**Background**

We install and service laser cutting cells in sheet metal shops. Our customers fetch sheet by forklift, and the cutter stands idle meanwhile. We want to build our own automated loading tower: a store that feeds sheet to a laser cutter and takes the cut sheets away. We expect to build 40 a year.

**Goals**

- Store at least seven different stocks of 3,000 x 1,500 mm steel or aluminium sheet, up to 3,000 kg each.
- Deliver single sheets of up to 900 kg, never two at once.
- Bring a different stock into use within 3 minutes.
- Replace a cut sheet on the cutter with a new one within 2 minutes, apart from any wait for the operator.
- Collect up to 3,000 kg of cut sheets where a forklift can reach them.
- Cost at most €130,000 to build, without the cutter.

**Constraints**

- The cutter with its shuttle table is 3.8 m wide and 10.3 m long. Sheets lie on slats 950 mm above the floor. The slats run across the sheet's width, are 4 mm thick and 130 mm deep, and stand 125 mm apart.
- The whole cell, cutter included, fits 12.5 x 15.5 m of floor and 6.5 m of clear height. It may be anchored to the concrete.
- Mass without sheets and cutter: at most 14 t, for one lorry.
- Supply: 400 V three-phase, 28.2 kW installed, and air at 6 bar.
- Indoor shop with cutting dust, 5 to 40 °C.
- Emergency stop circuit to category 3 of ISO 13849-1. No load may fall if power or air fails. The site provides the fence.

The designer's answer:

**What has to be moved**

Three tonnes of aluminium at 3,000 x 1,500 mm make a stack 247 mm high; steel is lower. Aluminium therefore sets the shelf spacing and either metal sets the load. With a pallet of about 250 kg, the store handles 3,250 kg, or 31.9 kN. The loader handles one 900 kg sheet.

**One tall tower, with the way out underneath**

Two low towers would need two elevators. One tower needs one, and the clear height allows it. I use eight shelves at 395 mm pitch, one more than asked, which leaves a place for remnants. Pallet and stack take 333 mm, so 62 mm stays free. The rack is 5,500 mm high.

The loader could pick straight off the elevator, but its runways would then cross the carriage's path. Instead, a cart docks under the shelves and carries the pallet 4,580 mm out to the loader. The front legs stand 280 mm forward of the posts above them. In line with the posts they would block the pallet's hooks; as placed, the hooks pass with 20 mm to spare.

**Pallets that need no latch**

Five 80 x 80 x 4 mm S355 tubes span 3,290 mm between the tracks. A full load, shared evenly, bends them with about 100 MPa and 12 mm of sag, well inside the 62 mm.

A latch on every shelf would mean eight mechanisms to maintain. Instead, the rear rollers rest in pockets 6 mm deep with 1:10 ramps. Half the load, 16 kN, sits on those rollers, so drawing a pallet out takes 1.6 kN. The extractor's 200 N m on a 58 mm sprocket radius gives 3.4 kN. Its 30 mm fingers stand in 60 mm notches that are open above and below, so the elevator's own travel engages them.

**Lifting 4 tonnes between two posts**

A one-sided lifting mast would carry the pallet at least 825 mm off its axis: 26 kN m. Between two posts, the pallet's centre rests at most 256 mm from the hoist chains' line of pull: 8 kN m. The worst moment comes while a pallet crosses, with half its weight at the carriage's edge: 16 kN x 0.789 m = 13 kN m. Guide rollers 520 mm apart on each post take that as about 12 kN each. They run on strips milled after welding.

Carriage and pallet weigh about 4,050 kg, or 39.7 kN. On 19-tooth sprockets of 96 mm radius that needs 3,830 N m; the gearmotor gives 5,300 N m. At 250 mm/s the lift takes 9.9 kW of its 15 kW. Two duplex chains break at 340 kN together, so they work at 12%.

The 290 kg gearmotor sits at floor level, where it can be serviced. The price is an idler at the top of each chain, loaded with 40 kN. Each chain runs 175 mm from its post's axis, so the head beam sees only 7 kN m. A centrifugal catch on the shaft backs up brake and gearbox.

**One head for new and cut sheets**

Separate loading and unloading gantries would work faster, but need a second bridge, mast and set of drives. The cost aim decides for one head with suction cups and two opposed banks of forks.

Twenty 160 mm cups at 0.6 bar of vacuum hold 1.2 kN each, 24 kN in all, against 8.8 kN. One corner cup lifts first and peels the sheet, helped by an air jet; a gauge checks for a double sheet.

The 48 tines lie at the slats' 125 mm pitch and enter between them from both sides. Each is 16 x 30 mm S355 bar. An even 900 kg puts 184 N on each tine, 570 mm from its inner screw. At that hole the stress is 74 MPa. To set a sheet down, the forks stop just above the table and open, while four fingers hold the sheet back. With friction of 0.3 that takes 2.6 kN; the drive gives 5 kN.

**Runways over cart and cutter**

The mast lifts about 1,900 kg, or 18.6 kN. Its pinion gives 1,100 N m / 50 mm = 22 kN. The bridge moves about 2,450 kg in all; 90 N m on a 37.5 mm pinion radius gives 2.4 kN, enough for 1.0 m/s². Profile rails guide both axes, since the tines must find the gaps between slats; racks drive them.

The runways are 200 x 200 x 8 mm S355 tube. Their longest span, past cart and shuttle table, is 7,150 mm. With half the moving weight, 12.0 kN, at mid-span, FL³/48EI gives about 12 mm of sag for pinned ends.

**Cart and output table on the same running gear**

Both roll on four flanged 160 mm wheels, with one axle driven by 0.75 kW. Sharing wheels, bearings and gearmotor saves part types. The output table collects cut sheets 950 mm above the floor and runs 3,950 mm out to the forklift. Under 3,000 kg its inner bearers, 60 x 60 x 3 mm tube, see up to about 110 MPa.

**Made with saw, laser and welding torch**

Forty a year pays for no casting patterns or press tools. Frames are sawn hollow section with laser-cut plates, mostly S235, with S355 where loads concentrate. Tubes closed by welding have a vent hole. Large frames bolt together on site through drilled plates.

After welding, only the seats for rails, the bridge's racks, guide blocks and guide rollers are milled, so distortion is cut away. They need spare thickness: rail strips start at 15 mm and finish at 12 mm, and the bridge's and forks' plates on guide blocks go from 20 to 18 mm. Cross shafts are ground C45 bar without steps; keys and spacers locate the hubs. The three longest are made in two lengths and coupled. Pinions are hobbed and hardened 42CrMo4.

Motors, chains, bearings, rails, racks, cups and controls are bought. For the dust, shaft bearings are sealed, guide blocks have wipers and the cabinet has filter fans.

**Cables, assembly and service**

Five energy chains of 150 mm bend radius feed elevator, cart, table, bridge and head. Those of cart and table lie in floor troughs.

With the cutter in place, the floor tracks go down with their cart and table, then rack and pallets, elevator, gantry, bridge, mast and head, and last the cabinet. Two bolts on each top idler tension its hoist chain. For work under the carriage, a 30 mm pin goes through each elevator post and the carriage is let down on both.

**Check against the brief**

Three changes called for below, all against falling loads, are still missing from the model that follows, and it can't be released without them.

- Stocks: met in number, with eight shelves. Pallets and hoist carry 3,000 kg, as worked above; the fully loaded rack is to be tested.
- Sheet of 900 kg: met by cups, tines and mast drive, as worked above; the head's frame is to be tested.
- Single sheets only: to be tested.
- Change of stock: to be tested. With the top shelf involved, the moves add up to 96 s at rated speed: hoist 31 s, extractor 19 s, cart 46 s. That leaves 84 s for ramps and docking.
- Sheet exchange: to be tested. Bridge 16 s, table 40 s, forks 8 s and mast 11 s make 75 s one after another.
- Cut sheets, 3,000 kg: to be tested. The table's bearers carry them, as worked above; the rest of the table and its drive are still to be proved. The deck is flat, so a forklift needs battens laid under the stack.
- Slats: met; the tines reach 50 mm below the slats' tops, of 130 mm.
- Floor and height: met. With the head at both ends of travel the cell covers 11.1 x 13.9 m, and it is 5.5 m high.
- Mass: to be weighed. Towers of its kind suggest 11.2 t, and the pieces add up to about 12 t; both lie inside 14 t.
- Supply: met. Motors of 27.7 kW and 0.5 kW of 24 V supply make 28.2 kW. The air unit is set for 6 bar.
- Dust and temperature: to be tested.
- Stop circuit: a category 3 safety relay opens two contactors in series; the whole circuit is still to be assessed.
- No falling load: not met, and to be tested once the three changes are made. The hoist has a brake and a catch. The mast has only its servo brake. It needs a second, spring-closed brake that acts on the mast itself and holds its 18.6 kN if servo or reducer lets go. A reservoir keeps the vacuum, for a time still to be measured. After that a sheet would drop, so the forks must close under it while the bridge carries it. Over the cart, until they are shut, it could still drop back onto its stack; the buyer has yet to say how long the reservoir must hold it there. A 900 kg steel sheet, 25 mm thick, would fall 25 mm onto tines that sag 1.5 mm under it at rest; the blow raises their 74 MPa about sevenfold, to 500 MPa, too much for S355. Tines and fork guides must be made stronger for it, then tested.
- Cost: not costed, so the €130,000 isn't shown; bought parts, steel and labour must be priced before release. The single head, the shared running gear, stock sections and stepless shafts serve it.

Weak spots I accept, except for the broken chain:

- The open forks hang below the cups, so the table must run out for each pick from the cart. It runs in again only after someone presses a release button.
- The open tines pass a pallet with 15 mm.
- The catch sits on the hoist shaft and can't hold a broken chain. Nor can the second chain alone: 39.7 kN hanging 1.77 m to one side makes 70 kN m, or about 265 kN on side rollers 265 mm apart, more than their M30 studs can take. The chains' low load, a switch on each and regular inspection must prevent a break. That isn't enough under 4 tonnes: the carriage needs a safety gear at each post, both gripping as soon as either chain goes slack. Gear, posts and guide strips have to be worked out for the 39.7 kN and the shock of the stop.
- The runway sag must be measured at the cutter.
- Each runway needs 8.3 m of milled seat, which few mills can reach.

design.py (build123d, millimetres) builds the pieces and their assembly, and ends with product, the parts list, where each made piece names the folder of its shop programs. Part 1 of 5:

FILE: design.py
"""Sheet storage tower with elevator, transfer cart, gantry loader and output table, beside the laser cutter that it feeds."""

import functools
import math
from collections import namedtuple

from build123d import *


# ---------------------------------------------------------------- stock: width, height, wall (0: solid)
RACK_TUBE, TIE_TUBE, RUNNER_TUBE = (140, 140, 4), (120, 120, 4), (80, 60, 5)
POST_TUBE, HEAD_BEAM_TUBE, HEAD_BLOCK_TUBE, GANTRY_TUBE = (200, 200, 6), (200, 250, 6), (100, 50, 5), (200, 200, 8)
BRACE_TUBE, FLOOR_TUBE, BEAM_TUBE = (100, 180, 4), (160, 120, 4), (100, 150, 4)
ARM_TUBE, MAST_TUBE, STAND_TUBE = (250, 150, 6), (250, 250, 8), (100, 100, 6)
PALLET_TUBE, LIGHT_TUBE, SMALL_TUBE = (80, 80, 4), (60, 60, 3), (40, 40, 3)
FORK_ARM_TUBE, SPINE_TUBE, FORK_TUBE = (60, 80, 6), (100, 80, 5), (100, 120, 6)
TRACK_BAR, WHEEL_BAR, SLEEPER_BAR, END_BAR, STRAP_BAR = (40, 60, 0), (30, 30, 0), (80, 20, 0), (35, 90, 0), (60, 6, 0)
END_TIE_TUBE, CUP_BEAM_TUBE = (180, 180, 4), (60, 60, 5)
STOP_BAR, TINE_BAR, MULLION_BAR, CHEEK_BAR, PEDESTAL_BAR = (50, 30, 0), (16, 30, 0), (50, 10, 0), (60, 40, 0), (60, 60, 0)
RUNNER_BAR, HOIST_SEAT_BAR, CUP_BAR = (40, 20, 0), (100, 25, 0), (50, 20, 0)
GUIDE_BAR, SEAT_BAR, STRIP_BAR = (45, 15, 0), (60, 35, 0), (30, 15, 0)  # these are milled after welding
PLATE, FLANGE, PAD, WEB, CAP = 20, 12, 15, 8, 3  # plate thicknesses
FACED = 18  # what is left of a 20 plate that is faced after welding
VENT = 6.5  # hole in every tube that welding closes

# ---------------------------------------------------------------- bolted faces
JOINT, JOINT_HOLES = (200, 140), (160, 90)  # ties and stays, M12
POST_FLANGE, POST_HOLES = (320, 200), (270, 120)  # posts and gantry ties, M16
ANCHOR_HOLE = 25
RACK_FOOT, RACK_ANCHORS = (400, 380), (300, 280)
GANTRY_FOOT, GANTRY_ANCHORS = (300, 460), (200, 380)
GANTRY_JACKS = (90, 400)  # M16 screws that level the runways; the feet are then grouted
HOIST_FOOT, HOIST_ANCHORS, HOIST_FOOT_Y = (780, 1150), (660, 1030), 1795
MAST_FLANGE, MAST_HOLES = 400, [(x, y) for x in (-165, -55, 55, 165) for y in (-165, 165)]  # M16

# ---------------------------------------------------------------- rack and pallets
RACK_Y, RACK_TOP = 1770, 5500
LEG_X, FRONT_X, REAR_X = -1080, -800, 890
MIDDLE_X = (FRONT_X + REAR_X) / 2
RACK_HALF = RACK_TUBE[0] / 2
SILL_Z, KNEE_Z, KNEE_ANGLE, STAY_Z, LOW_TIE_Z = 1215, 1320, 45, 2660, 310
ROOF_Z, ROOF_TIES = RACK_TOP - RACK_HALF, (FRONT_X + 30, MIDDLE_X, REAR_X - 30)
RACK_FEET = (LEG_X - 20, REAR_X + 70)
LEVELS, LEVEL_PITCH, LEVEL_1 = 8, 395, 1930  # LEVEL_1: top of the lowest pallet's tracks
RUNNER = (-885, 930)
STORE_X = -40  # middle of a stored pallet
SHEET, STACK_HEIGHT = (1500, 3000), 247  # 3 t of aluminium sheet
PALLET_W, PALLET_L, PALLET_H = 1650, 3166, PALLET_TUBE[1]
ROLLER_X, CORNER_X, TRACK_Y, STOP_L = 700, 740, 1645, 15
ROLLER_D, ROLLER_W, ROLLER_BODY, ROLLER_STUD, ROLLER_THREAD = 80, 35, 37, 30, (31, 63)  # NUKR80
ECCENTRIC_D, ECCENTRIC_L, ECCENTRIC = 35, 29, 1.5  # NUKRE80
FLANGED_D, FLANGED_W, FLANGED_GROOVE = 94, 56, (4.5, 49.5)  # the far rollers, and their groove from the stud's shoulder
STOP_X = ROLLER_X + (ROLLER_D + STOP_L) / 2
POCKET_DEPTH, POCKET_RAMP, POCKET_FLOOR = 6, 60, (-5, 30)  # in each shelf's and the cart's tracks, from the rear roller
PALLET_TILT = math.degrees(math.asin(POCKET_DEPTH / (2 * ROLLER_X)))  # of a pallet at rest in its pockets
HEADROOM, TOP_HEADROOM = 2.5, 20  # degrees that a full pallet can be tipped under the next one, or under the roof ties
DATUM_D, DATUM_H = 20, 200
HOOK_X, HOOK_Y, HOOK_W, HOOK_NOTCH = -890, 1560, 100, 60  # the notch, from the pallet's middle; it is as deep as it is wide
DOG_D, DOG_REACH = 30, 40  # the finger, and how far it reaches into the notch
DOG_PLAY = (HOOK_NOTCH - DOG_D) / 2

# ---------------------------------------------------------------- chains: ISO 606
Chain = namedtuple("Chain", "pitch roller height width inside tooth rows")
CHAIN_20B = Chain(31.75, 19.05, 26.4, 77, 19.6, 18.2, (-18.2, 18.2))
CHAIN_12B = Chain(19.05, 12.07, 16, 19, 11.7, 11, (0,))
HOIST_TEETH, PULL_TEETH, FORK_TEETH = 19, 19, 15
HOIST_SPAN, PULL_SPAN, FORK_SPAN = 149.5 * CHAIN_20B.pitch, 117.5 * CHAIN_12B.pitch, 205.5 * CHAIN_12B.pitch
HOIST_R, PULL_R, FORK_R = (c.pitch / 2 / math.sin(math.pi / n) for c, n in ((CHAIN_20B, HOIST_TEETH), (CHAIN_12B, PULL_TEETH), (CHAIN_12B, FORK_TEETH)))
Jaw = namedtuple("Jaw", "size chain teeth slot hole holes")
HOIST_JAW = Jaw((160, 130, 45), CHAIN_20B, 5, 78, 13.5, [(x, y) for x in (-55, 0, 55) for y in (-52, 52)])
JAW = Jaw((70, 50, 25), CHAIN_12B, 3, 24, 6, [(x, y) for x in (-23, 23) for y in (-18.5, 18.5)])
JAW_PLAY = 0.2

# ---------------------------------------------------------------- cross shafts
# Each is ground bar with no step or weld. bearing, motor and journal (the gearmotor's inner end) are measured from its end.
Shaft = namedtuple("Shaft", "d bearing motor journal key hub_key motor_key hub spacer arm bolt seat")
SHAFT_40 = Shaft(40, 75, 190, 255, (12, 8, 5), 40, 80, 46, (48.3, 4), 120, 14, (-105, 150, 60))
SHAFT_50 = Shaft(50, 120, 250, 325, (14, 9, 5.5), 70, 70, 85, (60.3, 5), 140, 16, (-115, 175, 80))
SHAFT_80 = Shaft(80, 165, 390, 540, (22, 14, 9), 90, 200, 100, (88.9, 4), 300, 20, (-170, 350, 100))
SHAFTS, SHAFT_FIT, LEAD_IN, END_WASHER, END_BOLT = (SHAFT_40, SHAFT_50, SHAFT_80), 0.05, 1, 5, 12
CATCH_D, CATCH_W, CATCH_AT = 330, 110, 290  # the hoist's safety catch, from the shaft's near end
COUPLING = {40: (100, 160), 80: (180, 280)}  # diameter and length, DIN 115
COUPLING_Y = -540  # the three long shafts are coupled from two lengths, where the hoist's bending moment passes through zero
Pillow = namedtuple("Pillow", "h length width bolts hole foot hub body rim ring short grub screw")
PILLOW = {40: Pillow(49.2, 184, 54, 137, 17, 18, 48, 35, 52, 49, 19, 8, 35),  # UCP208
          50: Pillow(57.2, 206, 60, 159, 20, 21, 56, 38, 62.5, 51.6, 19, 10, 40),  # UCP210
          80: Pillow(88.9, 292, 78, 232, 22, 32, 85, 58, 98, 83, 33, 12, 55)}  # UCP216

# ---------------------------------------------------------------- size 25 profile rail
RAIL_W, RAIL_H, BLOCK_H, BLOCK_HOLES = 23, 22, 36, (45, 57)
RAIL_PITCH, RAIL_SINK = 60, 9
STRIP_H, STRIP_SHOULDER = 12, 5  # a rail's milled strip, and the width of the shoulder that the rail is pushed against
STRIP_Y = STRIP_SHOULDER + (RAIL_W - STRIP_BAR[0]) / 2  # the rail, from the strip's middle
SEAT_W, SEAT_H, SEAT_LEDGE = 50, 30, 8  # the bridge's milled seats; the rack stands on a ledge, clear of the weld
SEAT_Y = (SEAT_BAR[0] - SEAT_W) / 2
END_STOP_L, END_STOP_SCREWS = 30, (-12, 12)

# ---------------------------------------------------------------- energy chains, sensors and stop stations
Carrier = namedtuple("Carrier", "name inside height")
NARROW, WIDE = Carrier("Narrow", 42, 32), Carrier("Wide", 80, 50)
CARRIER_R, CARRIER_WALL, CARRIER_END, CARRIER_SCREWS = 150, 10, 70, [(-15, 0), (15, 0)]  # the radius is 8.3 diameters of the thickest cable
CARRIER_ARM, TOW_ARM = 120, 175  # from the root of an arm to the middle of its end bracket
LASER_REACH, LASER_SCREWS = 57, (-20, 20)
STATION, STATION_Z, STATION_SCREWS = (68, 106, 53), 1000, [(0, -63), (0, 63)]

# ---------------------------------------------------------------- elevator and extractor
LIFT_X, LIFT_Y, POST_HALF = -1780, 1945, POST_TUBE[0] / 2
HEAD_BEAM_Z, HEAD_BEAM_L, HEAD_BLOCK_L = 5190, 4100, 360  # underside of the blocks under its ends
LIFT_POST = (PLATE + FLANGE, HEAD_BEAM_Z - PLATE - FLANGE)
GUIDE, GUIDE_Y, GUIDE_T = (300, 4950), 1885, 10
HATCH, HATCH_Z = (90, 110), (3350, 4900)
HOIST_END = 1797
HOIST_CHAIN_Y = HOIST_END - CHAIN_20B.rows[1] - CHAIN_20B.tooth / 2
HOIST_Z = PLATE + STAND_TUBE[1] + HOIST_SEAT_BAR[1] + PILLOW[80].h
IDLER_Z, IDLER_W, IDLER_PIN = HOIST_Z + HOIST_SPAN, 90, 50
TAKE_UP_L, TAKE_UP_RISE, TAKE_UP_BOLTS = 340, 120, [(-140, 0), (140, 0)]
TRACK_Z = 780  # top of the pallet track on the carriage and on the cart
ARM, ARM_Y, ARM_TOP = (-3140, -1035), 1555, TRACK_Z - TRACK_BAR[1]
ARM_IN, ARM_OUT, ARM_LOW = ARM_Y - ARM_TUBE[0] / 2, ARM_Y + ARM_TUBE[0] / 2, ARM_TOP - ARM_TUBE[1]
CARRIAGE_TRACK, FRONT_BEAM_X, REAR_BEAM_X = (-2800, -895), -2870, -1190
FRONT_PLATE, FRONT_PLATE_Y = (1280, 170), 530
CHEEK_Z, GUIDE_ROLLER_Z, SIDE_ROLLER_Z, ANCHOR_Z = (360, 980), (410, 930), (510, 775), HOIST_Z + 13 * CHAIN_20B.pitch
CHEEK_W, CHEEK_BAR_Z, CHAIN_SWITCH_Z = 490, (440, 955), 515
GUIDE_PLAY, SIDE_PLAY = 0.15, 2  # on the milled strips, set by the rollers' eccentrics; on the posts' bare walls
ROLLER_ARM_L, ROLLER_ARM_X, LUG_L, ROLLER_LUG_X = 131, 218, 135, LIFT_X - 28
SERVICE_PIN, SERVICE_Z = (30, 270), 1600
LIFT_CARRIER_X, LIFT_CARRIER_Z = LIFT_X + CHEEK_W / 2 + WEB + NARROW.height / 2, 790  # the energy chain's moving end, above the jaw's bolts
BEAM_Y = -600  # the light beam up the rack's front
PULL_END, PULL_IDLER_X, PULL_STROKE = 1475, -970, 1900
PULL_CHAIN_Y = PULL_END - CHAIN_12B.tooth / 2
DOG_RAIL_Z, DOG_BLOCKS = ARM_TOP + STRIP_H, (-90, 0)
PULL_Z = DOG_RAIL_Z + BLOCK_H - (CHAIN_12B.height + JAW_PLAY) / 2 - PULL_R
SHOE_X, SHOE_Y = PULL_IDLER_X - 7 * CHAIN_12B.pitch, 1545
CHAIN_LUG_X = LIFT_X + HOIST_R - (CHAIN_20B.height + JAW_PLAY) / 2
LIFT_DROP = 40  # to the buffers; the carriage sinks 35 of it to free the dogs from a pallet on the cart
LIFT = (-LIFT_DROP, LEVEL_1 + (LEVELS - 1) * LEVEL_PITCH - TRACK_Z + LIFT_DROP)
Buffer = namedtuple("Buffer", "d h stud")
BUFFER, LIFT_BUFFER, BRIDGE_BUFFER = Buffer(50, 50, 10), Buffer(125, 63, 12), Buffer(100, 100, 12)
BUFFER_X, BUFFER_RISE = -2090, 80

# ---------------------------------------------------------------- gantry
GANTRY_Y, GANTRY_HALF, GANTRY_TOP = 4580, 1750, 2350
GANTRY, GANTRY_POSTS, BRACE_Z = (-3780, 6110), (-3620, -1200, 5950), 1320
GANTRY_LOW = GANTRY_TOP - GANTRY_TUBE[1]
GANTRY_POST = (PLATE, GANTRY_LOW - PLATE - FLANGE)
Rack = namedtuple("Rack", "module teeth size pinion holes hole_z bolt")
BRIDGE_RACK, MAST_RACK = Rack(3, 880, 30, 25, 32, 11, 8), Rack(4, 80, 40, 25, 8, 15, 8)
RACK_L, MAST_RACK_L = (r.module * math.pi * r.teeth for r in (BRIDGE_RACK, MAST_RACK))
SEATS = 4  # lengths of seat, rail and rack on a runway
SEAT_L = RACK_L / SEATS
WAY_X, BACKLASH = -3200, 0.25  # where the bridge's rails and racks begin
AIR_Z, AIR_SCREWS = 1300, [(-18, 82), (18, 82)]
TRAY, TRAY_L, TRAY_X, TRAY_OFFSET = (120, 40), 1195, (-2600, -1400, 1300, 2500, 3700, 4900), 230
TRAY_ARM, TRAVEL, SWITCH_LEAD = (-300, 40), (-350, 6650), 50
OVERRUN, BUMPER_Y, BUMPER_Z, BUMPER_W = 10, 65, 125, 110  # to the bridge's buffers, which stand outward of the rails and above them

# ---------------------------------------------------------------- floor tracks, cart and output table
WHEEL_D, WHEEL_FLANGE, WHEEL_TREAD, WHEEL_OUT, WHEELBASE = 160, 190, 45, 27.5, 2400  # the flanges have 2.5 of play a side
WHEEL_ROLL = 360 / (math.pi * WHEEL_D)  # degrees a millimetre
FLOOR_RAIL_L, SLEEPER_PITCH = 3700, 1775
FLOOR_TOP = PLATE + FLOOR_TUBE[1]
AXLE_Z = FLOOR_TOP + WHEEL_BAR[1] + WHEEL_D / 2
CHASSIS_Z = AXLE_Z + PILLOW[50].h + PLATE  # underside
CHASSIS_TOP = CHASSIS_Z + BEAM_TUBE[1]
CART_GAUGE, TABLE_GAUGE, RAIL_OFFSET, SLEEPER_ANCHOR = 1500, 1760, 50, 75  # each rail lies near the outer web of its floor beam
CART_BEAM_X, TABLE_BEAM_X = (gauge / 2 + WHEEL_OUT - SHAFT_50.bearing for gauge in (CART_GAUGE, TABLE_GAUGE))
CART_TRACK_L, TRESTLE_L, CROSS_MEMBER_Y = 1690, 1590, 1500
TROUGH_X, TROUGH_Y = -250, 495  # middle of the energy chain's trough, from its trolley at the outer station
TABLE, TABLE_X, TABLE_Y, TABLE_TOP, TABLE_TRACK_Y = (2000, 3200), -2470, 8530, 950, 6650
CART_TRAVEL, TABLE_TRAVEL = GANTRY_Y, TABLE_Y - GANTRY_Y  # to under the rack, and to under the gantry

# ---------------------------------------------------------------- bridge and mast; x and y from the mast's axis
HEAD_X = -2370
MAST_TOP, MAST_FACE, MAST_RAIL_Y, MAST_RAIL = 3680, MAST_TUBE[0] / 2, 96, (1840, 3400)
MAST_UP, MAST_DOWN, MAST_RACK_Z = 100, 750, 2100
MAST_CARRIER_Z = (2490, 2850)  # the ends of the energy chain that stands behind the mast
SADDLE_X, SADDLE_Z, MAST_BLOCK_Z = MAST_FACE + STRIP_H + BLOCK_H, (2000, 2640), (2050, 2590)
BRIDGE_X = (SADDLE_X + FACED, SADDLE_X + FACED + 300)
BRIDGE_Z, BRIDGE_END, BRIDGE_SLOPE = (2110, 2530), GANTRY_HALF + 60, (1300, 1640)
TRUCK, TRUCK_BLOCKS, TRUCK_Z = (-390, 610), (-335, 555), GANTRY_TOP + SEAT_H + BLOCK_H
TRAVEL_X, BRIDGE_RIB_Y = 670, 260  # the travel shaft's middle bearing hangs at the near rib, beside the mast servo
TRAVEL_Z = GANTRY_TOP + SEAT_LEDGE + BRIDGE_RACK.size + BRIDGE_RACK.module * (BRIDGE_RACK.pinion / 2 - 1)
TRAVEL_END = GANTRY_HALF - SEAT_W / 2 - 2
REDUCER_Y, REDUCER_Z, REDUCER_HOLES, REDUCER_PILOT = -27, 2280, (200, 200), 120
MAST_RACK_Y = REDUCER_Y + MAST_RACK.size + MAST_RACK.module * (MAST_RACK.pinion / 2 - 1)  # the rack's back
Pinion = namedtuple("Pinion", "face length hub bore key")
BRIDGE_PINION, MAST_PINION = Pinion(26, SHAFT_40.hub, 64, SHAFT_40.d, SHAFT_40.key), Pinion(38, 62, 85, 55, (16, 10, 6))

# ---------------------------------------------------------------- head and forks
FORK_ARM_Y, FORK_ARM_Z, FORK_REACH, FORK_STROKE = 680, 1670, 1860, 835
FORK_ARM_LOW, FORK_ARM_TOP = FORK_ARM_Z - FORK_ARM_TUBE[1] / 2, FORK_ARM_Z + FORK_ARM_TUBE[1] / 2
SPINE_X, HEAD_TOP = 350, FORK_ARM_TOP + SPINE_TUBE[1] + PLATE
FORK_RAIL, FORK_BLOCKS, FORK_DRIVE_X = (660, 1760), (1540, 1700), 2020
FORK_STOPS, FORK_DIP, STRIPPER_X = (FORK_RAIL[0] - END_STOP_L / 2 - 1, FORK_RAIL[1] + END_STOP_L / 2 + 1), 20, 840
FORK_LUG_X = {1: FORK_DRIVE_X - 21.5 * CHAIN_12B.pitch, -1: 190 * CHAIN_12B.pitch - FORK_DRIVE_X}  # the right bank is on the upper runs, the left on the lower
FORK_END = FORK_ARM_Y + SHAFT_40.bearing
FORK_CHAIN_Y = FORK_END - CHAIN_12B.tooth / 2
FORK_LUG_Y = FORK_CHAIN_Y - JAW.size[1] / 2 - WEB  # its inner face
HANGER_Z = FORK_ARM_LOW - STRIP_H - BLOCK_H  # top of the hanger plates
FORK_X, FORK_Z, FORK_L = FORK_REACH - FORK_TUBE[0] / 2, 1200, 3060  # FORK_Z: top of the tines
TINES, TINE_PITCH, TINE_L, TINE_BOLTS = 24, 125, 1020, 56  # shut, the tips are 10 apart; open, they pass 15 outside a pallet
CUP_D, CUP_Z, CUP_BAR_Z, CUP_X, CUP_ROWS, CUP_PITCH = 160, 1250, 1400, (-570, -190, 190, 570), 5, 650
CUP_BAR_TOP = CUP_BAR_Z + CUP_BAR[1]
DECK_Z, DECK_Y, DECK_HOLES = CUP_BAR_TOP + LIGHT_TUBE[1], 975, (340, 140)
VALVES, VALVE_Z, FIELD_BOX_X, FIELD_BOX_HOLES = (300, 140, 60), DECK_Z + WEB + 22, -270, (-82, 82)
SOCKETS = [(x, y) for x in (-16, 16) for y in (-44, 0, 44)]
PEEL, PEEL_STROKE, PEEL_HOLES, PEEL_BODY = (CUP_X[-1], 2 * CUP_PITCH), 50, (60, 60), 90

# ---------------------------------------------------------------- cabinet and cutter
CABINET, CABINET_AT, SKIN, DOOR_DEPTH, DOOR_GAP = (1050, 460, 1750), (-1975, -2630), 2, 20, 2
DOOR_W, DOOR_H, LOCK_X, HINGE_Z = CABINET[0] / 2 - 2, CABINET[2] - 20, 53, (300, 1450)
STOP_AT, ISOLATOR_AT = (-60, 1080), (-60, 930)
CONTROLS = {"Touch panel": (0, 1300), "Start button": (-80, 1150), "Reset button": (0, 1150), "Warning lamp": (80, 1150), "Stop button": (0, 1050)}  # on the right side
OPENING_W, OPENING_Z, SEAL_W, SEAL_INSET, SEAL_SQUEEZE = 990, (80, 1715), 16, 4, 2.5
FIELD = {  # the cables that leave the cabinet, gland by gland, and their diameters
    "extractor shaft": 14, "dog home": 6, "lift top": 6, "lift home": 6, "tower earth": 8, "hoist shaft": 22, "table in place": 6, "table drive axle": 14,
    "bridge home": 6, "head bus": 10, "fork shaft": 12, "travel shaft": 14, "mast pinion": 18, "cutter zone": 6, "bridge end": 6, "cutter link": 8,
    "gantry earth": 8, "cart in place": 6, "cart at rack": 6, "cart drive axle": 14}
UPPER_FIELD = {  # the second row: diameter, and the gap of the first that it stands over
    "near chain": (6, 0), "far chain": (6, 1), "lift level": (6, 14), "pallet beam": (6, 15), "stop stations": (8, 17), "braking resistor": (8, 18)}
RESISTOR, RESISTOR_AT, RESISTOR_SCREWS = (230, 490, 120), (330, 900), (-260, 260)  # outside, on the back
GLAND_Z, GLAND_PITCH, FEED_X, CABINET_ANCHORS = 36, 46, -475, (900, 320)
GLANDS = {name: (d, (k + 0.5 - len(FIELD) / 2) * GLAND_PITCH, GLAND_Z) for k, (name, d) in enumerate(FIELD.items())}
GLANDS |= {name: (d, (gap + 1 - len(FIELD) / 2) * GLAND_PITCH, GLAND_Z + GLAND_PITCH) for name, (d, gap) in UPPER_FIELD.items()}
FAN_Z, FAN_D, FAN_HOLES, GRILLE = (300, 1550), 160, (150, 150), 10  # in below and out above
PANEL, PANEL_T, PANEL_Z, PANEL_HOLES = (940, 1500), 5, 920, (880, 1400)
DEVICES = {  # width, height, depth, and where each sits on the mounting plate
    "Main breaker": (105, 160, 90, [(-330, 560)]), "Contactor": (70, 120, 130, [(-190, 560), (-100, 560)]),
    "Safety relay": (90, 100, 115, [(0, 560)]), "Power supply": (85, 125, 130, [(100, 560)]), "Controller": (220, 100, 90, [(290, 560)]),
    "Hoist inverter": (220, 330, 200, [(-295, 190)]), "Mast drive": (130, 260, 210, [(0, 190)]), "Bridge drive": (90, 200, 180, [(170, 190)]),
    "Small inverter": (90, 190, 160, [(x, -200) for x in (-330, -190, -50, 90)]),
    "Supply breaker": (54, 90, 75, [(-425, 560)]), "Servo breaker": (54, 90, 75, [(-120, 260)]), "Inverter breaker": (54, 90, 75, [(-425, -200)]),
    "Terminal strip": (900, 60, 140, [(0, -560)])}
CUTTER_X, CUTTER_Y, CUTTER_H = (1920, 5640), (-3450, 2650), 1890
SHUTTLE_X, SHUTTLE_Y, SLAT_TOP = (2250, 5310), (2750, 6800), 950
CUTTER_MID, SHEET_LIFT = sum(CUTTER_X) / 2, 200

S235, S355, C45, DC01 = "mild steel S235", "structural steel S355", "steel C45", "steel DC01"
WHITE, GREEN, DARK, GREY, BRIGHT, ZINC = "#ededed paint", "#8cbf26 paint", "#38383a paint", "#bdbdbd paint", "bright steel", "zinc steel"
X, Y, Z = Vector(1, 0, 0), Vector(0, 1, 0), Vector(0, 0, 1)
SIDES = (-1, 1)
PITCH = {5: 0.8, 6: 1, 8: 1.25, 10: 1.5, 12: 1.75, 14: 2, 16: 2, 18: 1, 20: 2.5}  # M18 is a fine thread
FROM_BASE = (Align.CENTER, Align.CENTER, Align.MIN)


# ================================================================ features
PIECES, MAKERS = {}, {}


def piece(name, entry):
    def register(make):
        PIECES[name], MAKERS[name] = entry, functools.cache(make)
        return MAKERS[name]
    return register


def made(name, finish, material=S235, threads=()):
    return piece(name, {"folder": name.lower().replace(" ", "_"), "material": material, "finish": finish, **({"threads": threads} if threads else {})})


def repainted(name, shape, finish):
    piece(name, {**PIECES[shape], "finish": finish})(MAKERS[shape])


def bought(name, sold_as, material, finish, kg, **more):
    return piece(name, {"bought": sold_as, "material": material, "finish": finish, "grams": round(kg * 1000, 1), **more})


def standard(name, sold_as):
    return piece(name, {"bought": sold_as})


def thread(male, d, start, end, pitch=None):
    return {"male": male, "d": d, "pitch": pitch or PITCH[d], "from": list(start), "to": list(end)}


def span(ends):
    return ends[1] - ends[0]


def mid(ends):
    return (ends[0] + ends[1]) / 2


def corners(size):
    return [(a * size[0] / 2, b * size[1] / 2) for a in SIDES for b in SIDES]


def row(count, pitch):
    return [(k - (count - 1) / 2) * pitch for k in range(count)]


def rail_holes(length):
    return row(int((length - 30) // RAIL_PITCH) + 1, RAIL_PITCH)


def rack_holes(rack):
    return row(rack.holes, rack.module * math.pi * rack.teeth / rack.holes)


def across(axis):
    """The plane of a section that runs along the axis; its height lies along z, or along y if it stands upright."""
    return Plane.YZ if axis == X else Plane.XZ if axis == Y else Plane.XY


def stock(section, axis, length):
    """A length of bar or hollow section, centred on the origin."""
    w, h, wall = section
    with BuildSketch(across(axis)) as face:
        if wall:
            RectangleRounded(w, h, 2 * wall)
            RectangleRounded(w - 2 * wall, h - 2 * wall, wall, mode=Mode.SUBTRACT)
        else:
            Rectangle(w, h)
    extrude(face.sketch, length / 2, both=True)
    if wall:
        out = Y if axis == Z else -Z
        drill(VENT, -out, wall + 1, [out * (h / 2) + axis * round(length / 25)])


def plate(outline, normal, thickness, radius=0):
    """A flat blank about its middle plane; the outline is a list of corners, or a width and a height."""
    with BuildSketch(across(normal)) as face:
        Polygon(*outline, align=None) if isinstance(outline, list) else Rectangle(*outline)
        if radius:
            fillet(face.vertices(), radius)
    extrude(face.sketch, thickness / 2, both=True)


def rod(d, way, length, points, mode=Mode.ADD):
    with Locations(*[Plane(point, z_dir=way) for point in points]):
        Cylinder(d / 2, length, align=FROM_BASE, mode=mode)


def drill(d, way, depth, points):
    rod(d, way, depth, points, Mode.SUBTRACT)


def pierce(d, normal, points):
    """Holes through a plate, in the coordinates of its outline."""
    drill(d, normal, 60, [across(normal).from_local_coords(point) - normal * 30 for point in points])


def core(d):
    """The tap drill of a thread."""
    return round(d - PITCH[d] + 0.01, 1)


def tap(d, way, depth, points):
    """Blind tapped holes, drilled three pitches deeper than the thread."""
    deep = depth + 3 * PITCH[d]
    drill(d, way, depth, points)
    drill(core(d), way, deep, points)
    with Locations(*[Plane(Vector(point) + way * deep, z_dir=way) for point in points]):
        Cone(core(d) / 2, 0, core(d) / 2 / math.tan(math.radians(59)), align=FROM_BASE, mode=Mode.SUBTRACT)


def block(xs, ys, zs, mode=Mode.ADD):
    with Locations((mid(xs), mid(ys), mid(zs))):
        Box(abs(span(xs)), abs(span(ys)), abs(span(zs)), mode=mode)


def turned(profile, axis, mode=Mode.ADD):
    """A round body about y or z, from (radius, distance along the axis)."""
    with BuildSketch(Plane.XY if axis == Y else Plane.XZ) as face:
        Polygon(*profile, align=None)
    revolve(face.sketch, Axis((0, 0, 0), axis), mode=mode)


def hexagon(flats, start, height, mode=Mode.ADD):
    with BuildSketch(Plane.XY.offset(start)) as face:
        RegularPolygon(flats / 2, 6, major_radius=False)
    extrude(face.sketch, height, mode=mode)


def mitre(point, outward):
    split(bisect_by=Plane(point, z_dir=outward), keep=Keep.BOTTOM)


def folded(width, depth, length):
    """A channel of sheet along y: its back lies on z = 0 and both flanges stand up."""
    with BuildSketch(Plane.XZ) as face:
        with Locations((0, depth)):
            RectangleRounded(width, 2 * depth, 2 * SKIN)
            RectangleRounded(width - 2 * SKIN, 2 * (depth - SKIN), SKIN, mode=Mode.SUBTRACT)
            Rectangle(width, depth, align=(Align.CENTER, Align.MIN), mode=Mode.SUBTRACT)
    extrude(face.sketch, length / 2, both=True)


def keyed_bore(d, key, length):
    """An H7 bore along y with a DIN 6885 keyway toward +z."""
    drill(d, Y, 2 * length, [(0, -length, 0)])
    block((-key[0] / 2, key[0] / 2), (-length, length), (0, keyway_top(d, key)), Mode.SUBTRACT)


def keyway_top(d, key):
    return d / 2 + key[1] - key[2] + 0.3


def sawn(section, axis, length):
    with BuildPart() as bar:
        stock(section, axis, length)
    return bar.part


def blank(outline, normal, thickness, holes=None, radius=0):
    """A cut plate; holes: {diameter: places}."""
    with BuildPart() as cut:
        plate(outline, normal, thickness, radius)
        for d, points in (holes or {}).items():
            pierce(d, normal, points)
    return cut.part


def rail_strip(length):
    """The seat of a size 25 profile rail, along x. Face and shoulder are milled after welding"""
    w, h, _ = STRIP_BAR
    with BuildPart() as strip:
        stock(STRIP_BAR, X, length)
        block((-length, length), (STRIP_Y - RAIL_W / 2, w), (STRIP_H - h / 2, h), Mode.SUBTRACT)
        pierce(6, Z, [(x, STRIP_Y) for x in rail_holes(length)])
    return strip.part


def pocket_track(section, length, roller):
    """A full pallet's rear rollers lie in these pockets with 16 kN: it takes 1.6 kN over 60 mm, 96 J, to draw it up the ramps"""
    top, (start, end) = section[1] / 2, (roller + x for x in POCKET_FLOOR)
    with BuildPart() as track:
        stock(section, X, length)
        with BuildSketch(Plane.XZ):
            Polygon((start - POCKET_RAMP, top), (start, top - POCKET_DEPTH), (end, top - POCKET_DEPTH), (end, top), align=None)
        extrude(amount=section[0], both=True, mode=Mode.SUBTRACT)
    return track.part


def end_cap(section):
    return blank((section[0] - 4, section[1] - 4), Z, CAP, radius=2 * section[2] - 2)


# ================================================================ rack
TIE_HALF = RACK_Y - RACK_HALF - PAD - FLANGE
KNEE_L = (FRONT_X - RACK_HALF - LEG_X) / math.cos(math.radians(KNEE_ANGLE))
SILL, TOP_RAIL = (LEG_X + RACK_HALF, REAR_X - RACK_HALF), (FRONT_X - RACK_HALF, REAR_X + RACK_HALF)
RACK_POST, REAR_POST, LEG = (SILL_Z + RACK_HALF, ROOF_Z - RACK_HALF), (PLATE, ROOF_Z - RACK_HALF), (PLATE, KNEE_Z + 40)


@made("Rack sill", WHITE)
def make_rack_sill():
    return sawn(RACK_TUBE, X, span(SILL))


@made("Rack post", WHITE)
def make_rack_post():
    return sawn(RACK_TUBE, Z, span(RACK_POST))


@made("Rear post", WHITE)
def make_rear_post():
    return sawn(RACK_TUBE, Z, span(REAR_POST))


@made("Rack leg", WHITE)
def make_rack_leg():
    with BuildPart() as leg:
        stock(RACK_TUBE, Z, span(LEG))
        mitre(Z * (KNEE_Z - mid(LEG)), Z.rotate(Axis.Y, KNEE_ANGLE / 2))
    return leg.part


@made("Rack knee", WHITE)
def make_rack_knee():
    with BuildPart() as knee:
        stock(RACK_TUBE, X, KNEE_L + RACK_TUBE[0])
        mitre(X * (-KNEE_L / 2), (-X).rotate(Axis.Y, -KNEE_ANGLE / 2))
        mitre(X * (KNEE_L / 2), X.rotate(Axis.Y, KNEE_ANGLE))
    return knee.part


@made("Knee gusset", WHITE)
def make_knee_gusset():
    return blank([(-12, 0), (0, 12), (0, 135), (-8, 135), (-130, 13), (-130, 0)], Y, WEB)


@made("Top rail", WHITE)
def make_top_rail():
    return sawn(RACK_TUBE, X, span(TOP_RAIL))


@made("Top rail cap", WHITE)
def make_top_rail_cap():
    return end_cap(RACK_TUBE)


@made("Rack foot", WHITE)
def make_rack_foot():
    return blank(RACK_FOOT, Z, PLATE, {ANCHOR_HOLE: corners(RACK_ANCHORS)}, 15)


@made("Runner", WHITE)
def make_runner():
    return sawn(RUNNER_TUBE, X, span(RUNNER))


@made("Runner cap", WHITE)
def make_runner_cap():
    return end_cap(RUNNER_TUBE)


@made("Runner track", WHITE, S355)
def make_runner_track():
    """It spreads a roller's 8 kN over the runner's wall."""
    return pocket_track(RUNNER_BAR, span(RUNNER), STORE_X + ROLLER_X - mid(RUNNER))


@made("Roller stop", WHITE)
def make_roller_stop():
    return sawn(TRACK_BAR, X, STOP_L)


@made("Joint pad", WHITE)
def make_joint_pad():
    return blank(JOINT, Z, PAD, {12: corners(JOINT_HOLES)}, 8)


@made("Joint plate", WHITE)
def make_joint_plate():
    return blank(JOINT, Z, FLANGE, {13.5: corners(JOINT_HOLES)}, 8)


@made("Rack tie", WHITE)
def make_rack_tie():
    return sawn(TIE_TUBE, Y, 2 * TIE_HALF)


# ================================================================ pallet
@made("Pallet tube", GREEN, S355)
def make_pallet_tube():
    return sawn(PALLET_TUBE, Y, PALLET_L)


@made("Pallet end", GREEN, S355)
def make_pallet_end():
    """It hangs 10 below the track and 7 inside it, and its mitred ends lead the pallet in. Only the far track guides, so the gauge may be 9 out."""
    with BuildPart() as end:
        stock(END_BAR, X, PALLET_W)
        for s in SIDES:
            mitre(X * (s * (PALLET_W - END_BAR[0]) / 2), X * s + Y)
        pierce(ROLLER_STUD, Y, [(s * ROLLER_X, END_BAR[1] / 2 - PALLET_H + ROLLER_D / 2) for s in SIDES])
    return end.part


@made("Pallet strap", GREEN)
def make_pallet_strap():
    return sawn(STRAP_BAR, X, PALLET_W - 40)


@made("Pallet hook", WHITE, S355)
def make_pallet_hook():
    n, w, floor = HOOK_NOTCH / 2, HOOK_W / 2, HOOK_NOTCH - HOOK_W / 2
    return blank([(-60, -w), (-n, -w), (-n, floor), (n, floor), (n, -w), (190, -w), (190, w), (-60, w)], Z, FLANGE, radius=4)


@made("Corner plate", WHITE)
def make_corner_plate():
    return blank((160, HOOK_W), Z, FLANGE, radius=4)


@made("Datum pin", GREEN)
def make_datum_pin():
    with BuildPart() as pin:
        Cylinder(DATUM_D / 2, DATUM_H, align=FROM_BASE)
    return pin.part


# ================================================================ elevator frame
STAY, TOP_STAY = (LIFT_X + POST_HALF, FRONT_X + 110), (LIFT_X + POST_HALF, TOP_RAIL[0] - PAD - FLANGE)
STAY_Y = LIFT_Y + 35
STAY_SPACER = (RACK_Y + RACK_HALF + PAD + FLANGE, STAY_Y - TIE_TUBE[0] / 2)
BUFFER_POST = (PLATE, ARM_LOW - LIFT_DROP - LIFT_BUFFER.h - PAD)
PIN_HOLDER_H = 150


@made("Hoist foot", WHITE)
def make_hoist_foot():
    return blank(HOIST_FOOT, Z, PLATE, {ANCHOR_HOLE: corners(HOIST_ANCHORS), 16: [(x, y + LIFT_Y - HOIST_FOOT_Y) for x, y in corners(POST_HOLES)]}, 15)


@made("Hoist sill", WHITE)
def make_hoist_sill():
    return sawn(FLOOR_TUBE, Y, 2 * HOIST_FOOT_Y - HOIST_FOOT[1] + 60)


@made("Hoist pedestal", WHITE)
def make_hoist_pedestal():
    return sawn(STAND_TUBE, X, span(SHAFT_80.seat))


@made("Stand cap", WHITE)
def make_stand_cap():
    return end_cap(STAND_TUBE)


@made("Buffer post", WHITE)
def make_buffer_post():
    return sawn(STAND_TUBE, Z, span(BUFFER_POST))


@made("Buffer cap", WHITE)
def make_buffer_cap():
    return blank((130, 130), Z, PAD, {LIFT_BUFFER.stud: [(0, 0)]}, 10)


@made("Lift post", WHITE)
def make_lift_post():
    with BuildPart() as post:
        stock(POST_TUBE, Z, span(LIFT_POST))
        drill(25, Y, 10, [(0, -POST_HALF, z - mid(LIFT_POST)) for z in HATCH_Z])
        drill(5, Y, 10, [(0, -POST_HALF, z + s * 42 - mid(LIFT_POST)) for z in HATCH_Z for s in SIDES])
        drill(SERVICE_PIN[0] + 1, Y, POST_TUBE[1], [(s * (LIFT_X - ROLLER_LUG_X), -POST_HALF, SERVICE_Z - mid(LIFT_POST)) for s in SIDES])
    return post.part


@made("Service pin", ZINC, C45)
def make_service_pin():
    """For work under the carriage, one goes through each post, and the lower roller lugs are let down on them"""
    with BuildPart() as pin:
        Cylinder(SERVICE_PIN[0] / 2, SERVICE_PIN[1], align=FROM_BASE)
        tap(10, -Z, 20, [Z * SERVICE_PIN[1]])
    return pin.part


@made("Pin holder", WHITE)
def make_pin_holder():
    return sawn(SMALL_TUBE, Z, PIN_HOLDER_H)


@made("Post hatch", DARK)
def make_post_hatch():
    return blank(HATCH, Y, CAP, {5.5: [(0, -42), (0, 42)]}, 8)


@made("Post flange", WHITE)
def make_post_flange():
    return blank(POST_FLANGE, Z, FLANGE, {17.5: corners(POST_HOLES)}, 8)


@made("Post pad", WHITE)
def make_post_pad():
    return blank(POST_FLANGE, Z, PLATE, {16: corners(POST_HOLES)}, 8)


@made("Guide strip", WHITE, S355)
def make_guide_strip():
    """The strips of a post are milled after welding, straight and parallel."""
    with BuildPart() as strip:
        stock(GUIDE_BAR, X, span(GUIDE) / 2)  # two lengths are butt-welded
        mitre(Z * (GUIDE_T - GUIDE_BAR[1] / 2), Z)
    return strip.part


@made("Stay", WHITE)
def make_stay():
    return sawn(TIE_TUBE, X, span(STAY))


@made("Stay spacer", WHITE)
def make_stay_spacer():
    return sawn(STAND_TUBE, Y, span(STAY_SPACER))


@made("Stay cap", WHITE)
def make_stay_cap():
    return end_cap(TIE_TUBE)


@made("Top stay", WHITE)
def make_top_stay():
    return sawn(TIE_TUBE, X, span(TOP_STAY))


@made("Head beam", WHITE)
def make_head_beam():
    return sawn(HEAD_BEAM_TUBE, Y, HEAD_BEAM_L)


@made("Head beam cap", WHITE)
def make_head_beam_cap():
    return end_cap(HEAD_BEAM_TUBE)


@made("Head block", WHITE)
def make_head_block():
    return sawn(HEAD_BLOCK_TUBE, Y, HEAD_BLOCK_L)


@made("Head block cap", WHITE)
def make_head_block_cap():
    w, h, _ = HEAD_BLOCK_TUBE
    return blank((2 * w - 4, h - 4), Z, CAP, {VENT: [(x, 0) for x in row(2, w)]}, 8)


@made("Idler cheek", WHITE, S355)
def make_idler_cheek():
    outline = [(-35, -65), (35, -65), (65, -35), (85, TAKE_UP_RISE), (-85, TAKE_UP_RISE), (-65, -35)]
    return blank(outline, Y, FLANGE, {IDLER_PIN + 0.3: [(0, 0)], 8: [(-37, 0), (37, 0)]})


@made("Tension plate", WHITE, S355)
def make_tension_plate():
    """Two bolts draw it up with the idler to tension the hoist chain."""
    return blank((TAKE_UP_L, 130), Z, PLATE, {22: TAKE_UP_BOLTS}, 15)


@made("Tension pad", WHITE, S355)
def make_tension_pad():
    return blank((TAKE_UP_L, 100), Z, PLATE, {20: TAKE_UP_BOLTS}, 15)


IDLER_PIN_PROFILE = [(47.5, -10), (47.5, 0), ((IDLER_PIN - SHAFT_FIT) / 2, 0), ((IDLER_PIN - SHAFT_FIT) / 2, 116), ((IDLER_PIN - SHAFT_FIT) / 2 - 2, 118)]


@made("Idler pin", BRIGHT, C45)
def make_idler_pin():
    with BuildPart() as pin:
        turned([(0, -10), *IDLER_PIN_PROFILE, (0, 118)], Z)
        pierce(9, Z, [(-37, 0), (37, 0)])
    return pin.part


# ================================================================ cross shafts
def keyways(shaft, ends):
    """(middle, length) of a bar's keyways: under the hubs or the coupling at its ends, and under the gearmotor or the hoist's catch. They lie in one line, and so time the two sides."""
    slots = [(end - s * shaft.hub / 2, shaft.hub_key) for s, end in zip(SIDES, ends)]
    if ends[1] > 0:
        return slots + [(ends[1] - shaft.motor, shaft.motor_key)]
    return slots + [(ends[0] + CATCH_AT, shaft.hub_key)] * (shaft == SHAFT_80)


def keyed_shaft(shaft, ends):
    with BuildPart() as bar:
        rod(shaft.d - SHAFT_FIT, Y, span(ends), [Y * ends[0]])
        chamfer(bar.edges().filter_by(GeomType.CIRCLE), LEAD_IN / 2)
        with BuildSketch(Plane.XY.offset(shaft.d / 2 - shaft.key[2])):
            for y, length in keyways(shaft, ends):  # DIN 6885 A
                with Locations((0, y)):
                    SlotOverall(length, shaft.key[0], rotation=90)
        extrude(amount=shaft.key[1], mode=Mode.SUBTRACT)
        for s, end in zip(SIDES, ends):
            if end != COUPLING_Y:
                tap(END_BOLT, Y * -s, 2 * END_BOLT, [Y * end])
    return bar.part


def hub_spacer(shaft):
    """It fills the room between a bearing's ring and the hub."""
    (d, wall), length = shaft.spacer, shaft.bearing - PILLOW[shaft.d].short - shaft.hub
    with BuildPart() as sleeve:
        rod(d, -Y, length, [(0, 0, 0)])
        drill(d - 2 * wall, -Y, length, [(0, 0, 0)])
    return sleeve.part


def end_washer(shaft):
    with BuildPart() as washer:
        Cylinder(shaft.d / 2 + 7, END_WASHER)
        pierce(13.5, Z, [(0, 0)])
    return washer.part


def seat_holes(shaft):
    return [*row(2, PILLOW[shaft.d].bolts), shaft.arm]


def bearing_seat(shaft, start=None):
    """The plate under a pillow block and a gearmotor's torque arm."""
    low, high, width = shaft.seat
    outline = [(start or low, -width / 2), (high, -width / 2), (high, width / 2), (start or low, width / 2)]
    return blank(outline, Z, PLATE, {shaft.bolt: [(x, 0) for x in seat_holes(shaft)]})


BARS = {  # at full load the hoist's bends with 52 MPa, and the axles with 68
    **{f"{kind} axle": (SHAFT_50, (-gauge / 2 - WHEEL_OUT, gauge / 2 + WHEEL_OUT)) for kind, gauge in (("Cart", CART_GAUGE), ("Table", TABLE_GAUGE))},
    "Hoist shaft": (SHAFT_80, (COUPLING_Y, HOIST_END)), "Hoist tail shaft": (SHAFT_80, (-HOIST_END, COUPLING_Y)),
    "Extractor shaft": (SHAFT_40, (COUPLING_Y, PULL_END)), "Extractor tail shaft": (SHAFT_40, (-PULL_END, COUPLING_Y)),
    "Travel shaft": (SHAFT_40, (COUPLING_Y, TRAVEL_END)), "Travel tail shaft": (SHAFT_40, (-TRAVEL_END, COUPLING_Y)),
    "Fork shaft": (SHAFT_40, (-FORK_END, FORK_END))}


@made("Hoist shaft", BRIGHT, C45)
def make_hoist_shaft():
    return keyed_shaft(*BARS["Hoist shaft"])


@made("Hoist tail shaft", BRIGHT, C45)
def make_hoist_tail_shaft():
    return keyed_shaft(*BARS["Hoist tail shaft"])


@made("Extractor shaft", BRIGHT, C45)
def make_extractor_shaft():
    return keyed_shaft(*BARS["Extractor shaft"])


@made("Extractor tail shaft", BRIGHT, C45)
def make_extractor_tail_shaft():
    return keyed_shaft(*BARS["Extractor tail shaft"])


@made("Travel shaft", BRIGHT, C45)
def make_travel_shaft():
    return keyed_shaft(*BARS["Travel shaft"])


@made("Travel tail shaft", BRIGHT, C45)
def make_travel_tail_shaft():
    return keyed_shaft(*BARS["Travel tail shaft"])


@made("Fork shaft", BRIGHT, C45)
def make_fork_shaft():
    return keyed_shaft(*BARS["Fork shaft"])


@made("Cart axle", BRIGHT, C45)
def make_cart_axle():
    return keyed_shaft(*BARS["Cart axle"])


@made("Table axle", BRIGHT, C45)
def make_table_axle():
    return keyed_shaft(*BARS["Table axle"])


@made("Hub spacer 40", ZINC)
def make_hub_spacer_40():
    return hub_spacer(SHAFT_40)


@made("Hub spacer 50", ZINC)
def make_hub_spacer_50():
    return hub_spacer(SHAFT_50)


@made("Hub spacer 80", ZINC)
def make_hub_spacer_80():
    return hub_spacer(SHAFT_80)


@made("End washer 40", ZINC)
def make_end_washer_40():
    return end_washer(SHAFT_40)


@made("End washer 50", ZINC)
def make_end_washer_50():
    return end_washer(SHAFT_50)


@made("End washer 80", ZINC)
def make_end_washer_80():
    return end_washer(SHAFT_80)


@made("Hoist seat", WHITE)
def make_hoist_seat():
    with BuildPart() as seat:
        stock(HOIST_SEAT_BAR, X, span(SHAFT_80.seat))
        pierce(SHAFT_80.bolt, Z, [(x - mid(SHAFT_80.seat), 0) for x in seat_holes(SHAFT_80)])
    return seat.part


@made("Middle pedestal", WHITE)
def make_middle_pedestal():
    """Two stand beside the sill, under the hoist's middle bearing."""
    height = HOIST_Z - PILLOW[80].h
    with BuildPart() as post:
        stock(PEDESTAL_BAR, Z, height)
        tap(SHAFT_80.bolt, -Z, 30, [((PILLOW[80].bolts - FLOOR_TUBE[0] - PEDESTAL_BAR[0]) / 2, 0, height / 2)])
    return post.part


@made("Axle seat", GREY)
def make_axle_seat():
    return bearing_seat(SHAFT_50)


@made("Bearing seat", WHITE)
def make_bearing_seat():
    return bearing_seat(SHAFT_40)


@made("Travel seat", DARK)
def make_travel_seat():
    return bearing_seat(SHAFT_40, BRIDGE_X[1] - TRAVEL_X)


def bored(profile, bore):
    """A wheel's section, closed by its bore with a lead-in at each end."""
    r, back = bore / 2, profile[0][1]
    return [(r, back + LEAD_IN), (r + LEAD_IN, back), *profile, (r + LEAD_IN, 0), (r, -LEAD_IN)]


def pinion_profile(rack, size):
    tip, hub = rack.module * (rack.pinion / 2 + 1), size.hub / 2
    return [(hub - 1, -size.length), (hub, 1 - size.length), (hub, -size.face), (tip, -size.face), (tip, 0)]


def pinion(rack, size):
    """A spur pinion about y with its teeth at the outer end, y = 0; a tooth and the keyway point to +z."""
    m, n, pressure = rack.module, rack.pinion, math.radians(20)
    base, root, tip = m * n / 2 * math.cos(pressure), m * (n / 2 - 1.25), m * (n / 2 + 1)

    def flank(r, tooth, side):
        a = math.acos(min(base / r, 1))
        half = (math.pi * m / 2 - BACKLASH) / (m * n) + math.tan(pressure) - pressure - math.tan(a) + a
        half += 0.022 * (max(base - r, 0) / (base - root)) ** 2  # the hob's root fillet
        return Vector(0, r).rotate(Axis.Z, 360 * tooth / n + side * math.degrees(half))

    radii = [base + (tip - base) * f for f in (0, 0.1, 0.35, 0.65, 1)]
    with BuildPart() as gear:
        with BuildSketch(Plane.XZ):
            with BuildLine():
                for k in range(n):
                    for side in SIDES:
                        ThreePointArc(*[flank(r, k, side) for r in (root, (root + base) / 2, base)])
                        Spline(*[flank(r, k, side) for r in radii])
                    ThreePointArc(flank(tip, k, -1), flank(tip, k, 0), flank(tip, k, 1))
                    Line(flank(root, k, 1), flank(root, k + 1, -1))
            make_face()
        extrude(amount=size.length, dir=-Y)
        turned(bored([(r + (r == tip), y) for r, y in pinion_profile(rack, size)], size.bore), Y, Mode.INTERSECT)
        keyed_bore(size.bore, size.key, size.length)
        drill(8, Z, size.hub, [(0, -size.face - 6, 0)])
    return gear.part


@made("Travel pinion", "blackened steel", "alloy steel 42CrMo4")
def make_travel_pinion():
    return pinion(BRIDGE_RACK, BRIDGE_PINION)


@made("Mast pinion", "blackened steel", "alloy steel 42CrMo4")
def make_mast_pinion():
    return pinion(MAST_RACK, MAST_PINION)


WHEEL_PROFILE = [(41.5, -SHAFT_50.hub), (42.5, 1 - SHAFT_50.hub), (42.5, -60), (WHEEL_FLANGE / 2, -60), (WHEEL_FLANGE / 2, -WHEEL_TREAD - 3),
                 (WHEEL_D / 2, -WHEEL_TREAD), (WHEEL_D / 2, -2), (WHEEL_D / 2 - 2, 0)]
WHEEL_SCREW = -69


@made("Rail wheel", BRIGHT, C45)
def make_rail_wheel():
    with BuildPart() as wheel:
        turned(bored(WHEEL_PROFILE, SHAFT_50.d), Y)
        keyed_bore(SHAFT_50.d, SHAFT_50.key, SHAFT_50.hub)
        drill(8, Z, 44, [(0, WHEEL_SCREW, 0)])
    return wheel.part


def jaw_tooth(chain):
    return chain.pitch - chain.roller - JAW_PLAY, round(0.75 * chain.inside), chain.height + JAW_PLAY


def chain_jaw(jaw):
    """Its teeth stand between the chain's rollers, and the plate that it is screwed to shuts the chain in."""
    tooth = jaw_tooth(jaw.chain)
    with BuildPart() as comb:
        Box(*jaw.size, align=FROM_BASE)
        Box(jaw.size[0], jaw.slot, tooth[2], align=FROM_BASE, mode=Mode.SUBTRACT)
        with Locations(*[(x, y) for x in row(jaw.teeth, jaw.chain.pitch) for y in jaw.chain.rows]):
            Box(*tooth, align=FROM_BASE)
        drill(jaw.hole, Z, jaw.size[2], jaw.holes)
    return comb.part


@made("Hoist jaw", ZINC, C45)
def make_hoist_jaw():
    return chain_jaw(HOIST_JAW)


@made("Chain jaw", ZINC, C45)
def make_chain_jaw():
    return chain_jaw(JAW)


@made("Idler bracket", WHITE, S355)
def make_idler_bracket():
    """The idler's bolt slides in the slot to tension the chain."""
    with BuildPart() as bracket:
        plate([(-160, -30), (45, -30), (45, 30), (-160, 30)], Y, FLANGE, 6)
        with BuildSketch(Plane.XZ):
            with Locations((8.5, 0)):
                SlotOverall(40, 17)
        extrude(amount=FLANGE, both=True, mode=Mode.SUBTRACT)
    return bracket.part


SENSOR_RISE, SENSOR_GAP = 47, 4

@made("Sensor bracket", GREY, threads=[thread(False, 18, (SENSOR_RISE, 0, -WEB / 2), (SENSOR_RISE, 0, WEB / 2))])
def make_sensor_bracket():
    return blank([(0, -40), (68, -22), (68, 22), (0, 40)], Z, WEB, {18: [(SENSOR_RISE, 0)]}, 2)


@made("Buffer bracket", WHITE)
def make_buffer_bracket():
    return blank([(0, -30), (110, -30), (110, 30), (0, 30)], Z, PLATE, {10: [(BUFFER_RISE, 0)]}, 2)


repainted("Rail end bracket", "Buffer bracket", DARK)


@made("Laser bracket", WHITE)
def make_laser_bracket():
    return blank([(0, -30), (95, -30), (95, 30), (0, 30)], Z, WEB, {5: [(LASER_REACH + x, 0) for x in LASER_SCREWS]}, 2)


@made("Laser target", WHITE)
def make_laser_target():
    return blank([(0, -40), (95, -40), (95, 40), (0, 40)], Z, CAP, radius=2)


@made("Carrier pad", GREY)
def make_carrier_pad():
    return blank((CARRIER_END, 100), Z, WEB, {5: CARRIER_SCREWS}, 2)


@made("Carrier arm", WHITE)
def make_carrier_arm():
    half = CARRIER_END / 2
    return blank([(-half, -35), (half, -35), (half, CARRIER_ARM), (-half, CARRIER_ARM)], Z, WEB, {5: CARRIER_SCREWS}, 2)


@made("Tow arm", DARK)
def make_tow_arm():
    return blank([(-TOW_ARM, -50), (CARRIER_END / 2, -50), (CARRIER_END / 2, 50), (-TOW_ARM, 50)], Z, WEB, {5: CARRIER_SCREWS}, 2)


# ================================================================ elevator carriage
CHEEK_OUT = ARM_OUT + PLATE
SIDE_ROLLER_Y = LIFT_Y - POST_HALF - ROLLER_D / 2 - SIDE_PLAY
LUG_HOLE, LUG_FACE = SIDE_ROLLER_Y - CHEEK_OUT - LUG_L / 2, CHEEK_OUT + ROLLER_ARM_L + END_BAR[0]
ARM_CAP_Y, DOG_STOP_SCREWS = ARM_Y + 33, [(y, -20) for y in END_STOP_SCREWS]
SHOE_TOP, TOOTH_Z, DOG_ROOT = DOG_RAIL_Z + BLOCK_H + FLANGE, TRACK_Z + PALLET_H + FLANGE / 2, PULL_CHAIN_Y + PAD / 2
CHEEK_RIB = (GUIDE_ROLLER_Z[0] + END_BAR[1] / 2, GUIDE_ROLLER_Z[1] - END_BAR[1] / 2)


@made("Carriage arm", WHITE)
def make_carriage_arm():
    return sawn(ARM_TUBE, X, span(ARM))


@made("Dog strip", WHITE)
def make_dog_strip():
    return rail_strip(span(ARM))


@made("Carriage front beam", WHITE)
def make_carriage_front_beam():
    return sawn(BEAM_TUBE, Y, 2 * ARM_OUT - 30)


@made("Front plate", WHITE)
def make_front_plate():
    return blank(FRONT_PLATE, X, CAP, radius=10)


@made("Carriage rear beam", WHITE)
def make_carriage_rear_beam():
    return sawn(BEAM_TUBE, Y, 2 * ARM_IN)


@made("Beam cap", WHITE)
def make_beam_cap():
    return end_cap(BEAM_TUBE)


@made("Arm cap", WHITE)
def make_arm_cap():
    """It leaves the inner part of the arm open for the chain's return run."""
    holes = [(SHOE_Y - ARM_CAP_Y + y, ARM_TUBE[1] / 2 + z) for y, z in DOG_STOP_SCREWS]
    return blank((ARM_TUBE[0] - 70, ARM_TUBE[1] - 4), X, FLANGE, {8: holes}, 10)


@made("Dog stop", WHITE, S355)
def make_dog_stop():
    return blank([(-25, -45), (25, -45), (25, 40), (-25, 40)], X, WEB, {9: DOG_STOP_SCREWS}, 4)


@made("Carriage track", WHITE, S355)
def make_carriage_track():
    return sawn(TRACK_BAR, X, span(CARRIAGE_TRACK))


@made("Carriage cheek", WHITE, S355)
def make_carriage_cheek():
    """Its lower edge is arched over the hoist's sprocket, so that the buffers have their stroke"""
    w, h = CHEEK_W / 2, span(CHEEK_Z) / 2
    outline = [(-w, -h), (-110, -h), (-60, 50 - h), (60, 50 - h), (110, -h), (w, -h), (w, h), (-w, h)]
    return blank(outline, Y, PLATE, {18: [(-HOIST_R, CHAIN_SWITCH_Z - mid(CHEEK_Z))]}, 8)


@made("Cheek bar", WHITE, S355)
def make_cheek_bar():
    return sawn(CHEEK_BAR, X, CHEEK_W - 20)  # it ties two roller arms together


@made("Cheek rib", WHITE, S355)
def make_cheek_rib():
    """It takes the roller arms' moment to the carriage arm; a socket reaches the jaw's bolts through its notch"""
    low, high = (z - ANCHOR_Z for z in CHEEK_RIB)
    return blank([(0, low), (105, low), (105, high), (0, high), (0, 70), (35, 70), (35, -70), (0, -70)], X, PLATE, radius=8)


@made("Roller arm", WHITE, S355)
def make_roller_arm():
    return sawn(END_BAR, Y, ROLLER_ARM_L)


@made("Roller lug", WHITE, S355)
def make_roller_lug():
    with BuildPart() as lug:  # seat of a NUKRE80 track roller
        stock(END_BAR, X, LUG_L)
        pierce(ECCENTRIC_D, Y, [(LUG_HOLE, 0)])
    return lug.part


@made("Chain lug", WHITE, S355)
def make_chain_lug():
    holes = [(HOIST_CHAIN_Y - CHEEK_OUT + y, z) for z, y in HOIST_JAW.holes]
    return blank([(0, -85), (LUG_L + 2, -85), (LUG_L + 2, 85), (0, 85)], X, PLATE, {12: holes}, 2)


@made("Dog shoe", GREY, S355)
def make_dog_shoe():
    holes = {9: [(at + x, y) for at in DOG_BLOCKS for x, y in corners(BLOCK_HOLES)], 6.6: [(x, y + PULL_CHAIN_Y - SHOE_Y) for x, y in JAW.holes]}
    return blank([(DOG_BLOCKS[0] - 42, -110), (42, -110), (42, 42), (DOG_BLOCKS[0] - 42, 42)], Z, FLANGE, holes, 4)


@made("Dog web", GREY, S355)
def make_dog_web():
    reach, rise, rim = STORE_X + HOOK_X - SHOE_X, TOOTH_Z - SHOE_TOP, DOG_D / 2 + 5
    return blank([(-110, 0), (42, 0), (reach + rim, rise - 2 * rim), (reach + rim, rise + rim), (42, rise + rim), (-110, 15)], Y, PAD, radius=4)


@made("Dog", GREY, S355)
def make_dog():
    """A finger that stands in the hook's notch. It is round, so that it pushes a pallet that stands out back down its ramps"""
    with BuildPart() as finger:
        Cylinder(DOG_D / 2, HOOK_Y - HOOK_W / 2 + DOG_REACH - DOG_ROOT, align=FROM_BASE)
    return finger.part


# ================================================================ floor tracks, cart and output table
TRESTLE = (CHASSIS_TOP, ARM_TOP - STAND_TUBE[1])
TABLE_LEG = (CHASSIS_TOP, TABLE_TOP - CAP - LIGHT_TUBE[1])
TROLLEY_FLAG = (164, CHASSIS_Z + (BEAM_TUBE[1] - PALLET_TUBE[1]) / 2)
CART_L = 2 * TRACK_Y + STAND_TUBE[0] + 20


def sleeper(gauge):
    with BuildPart() as bar:
        stock(SLEEPER_BAR, X, gauge + 2 * SLEEPER_ANCHOR + 70)
        pierce(ANCHOR_HOLE, Z, [(s * (gauge / 2 + SLEEPER_ANCHOR), 0) for s in SIDES])
    return bar.part


@made("Cart sleeper", WHITE)
def make_cart_sleeper():
    return sleeper(CART_GAUGE)


@made("Table sleeper", WHITE)
def make_table_sleeper():
    return sleeper(TABLE_GAUGE)


@made("Floor beam", WHITE)
def make_floor_beam():
    return sawn(FLOOR_TUBE, Y, FLOOR_RAIL_L)
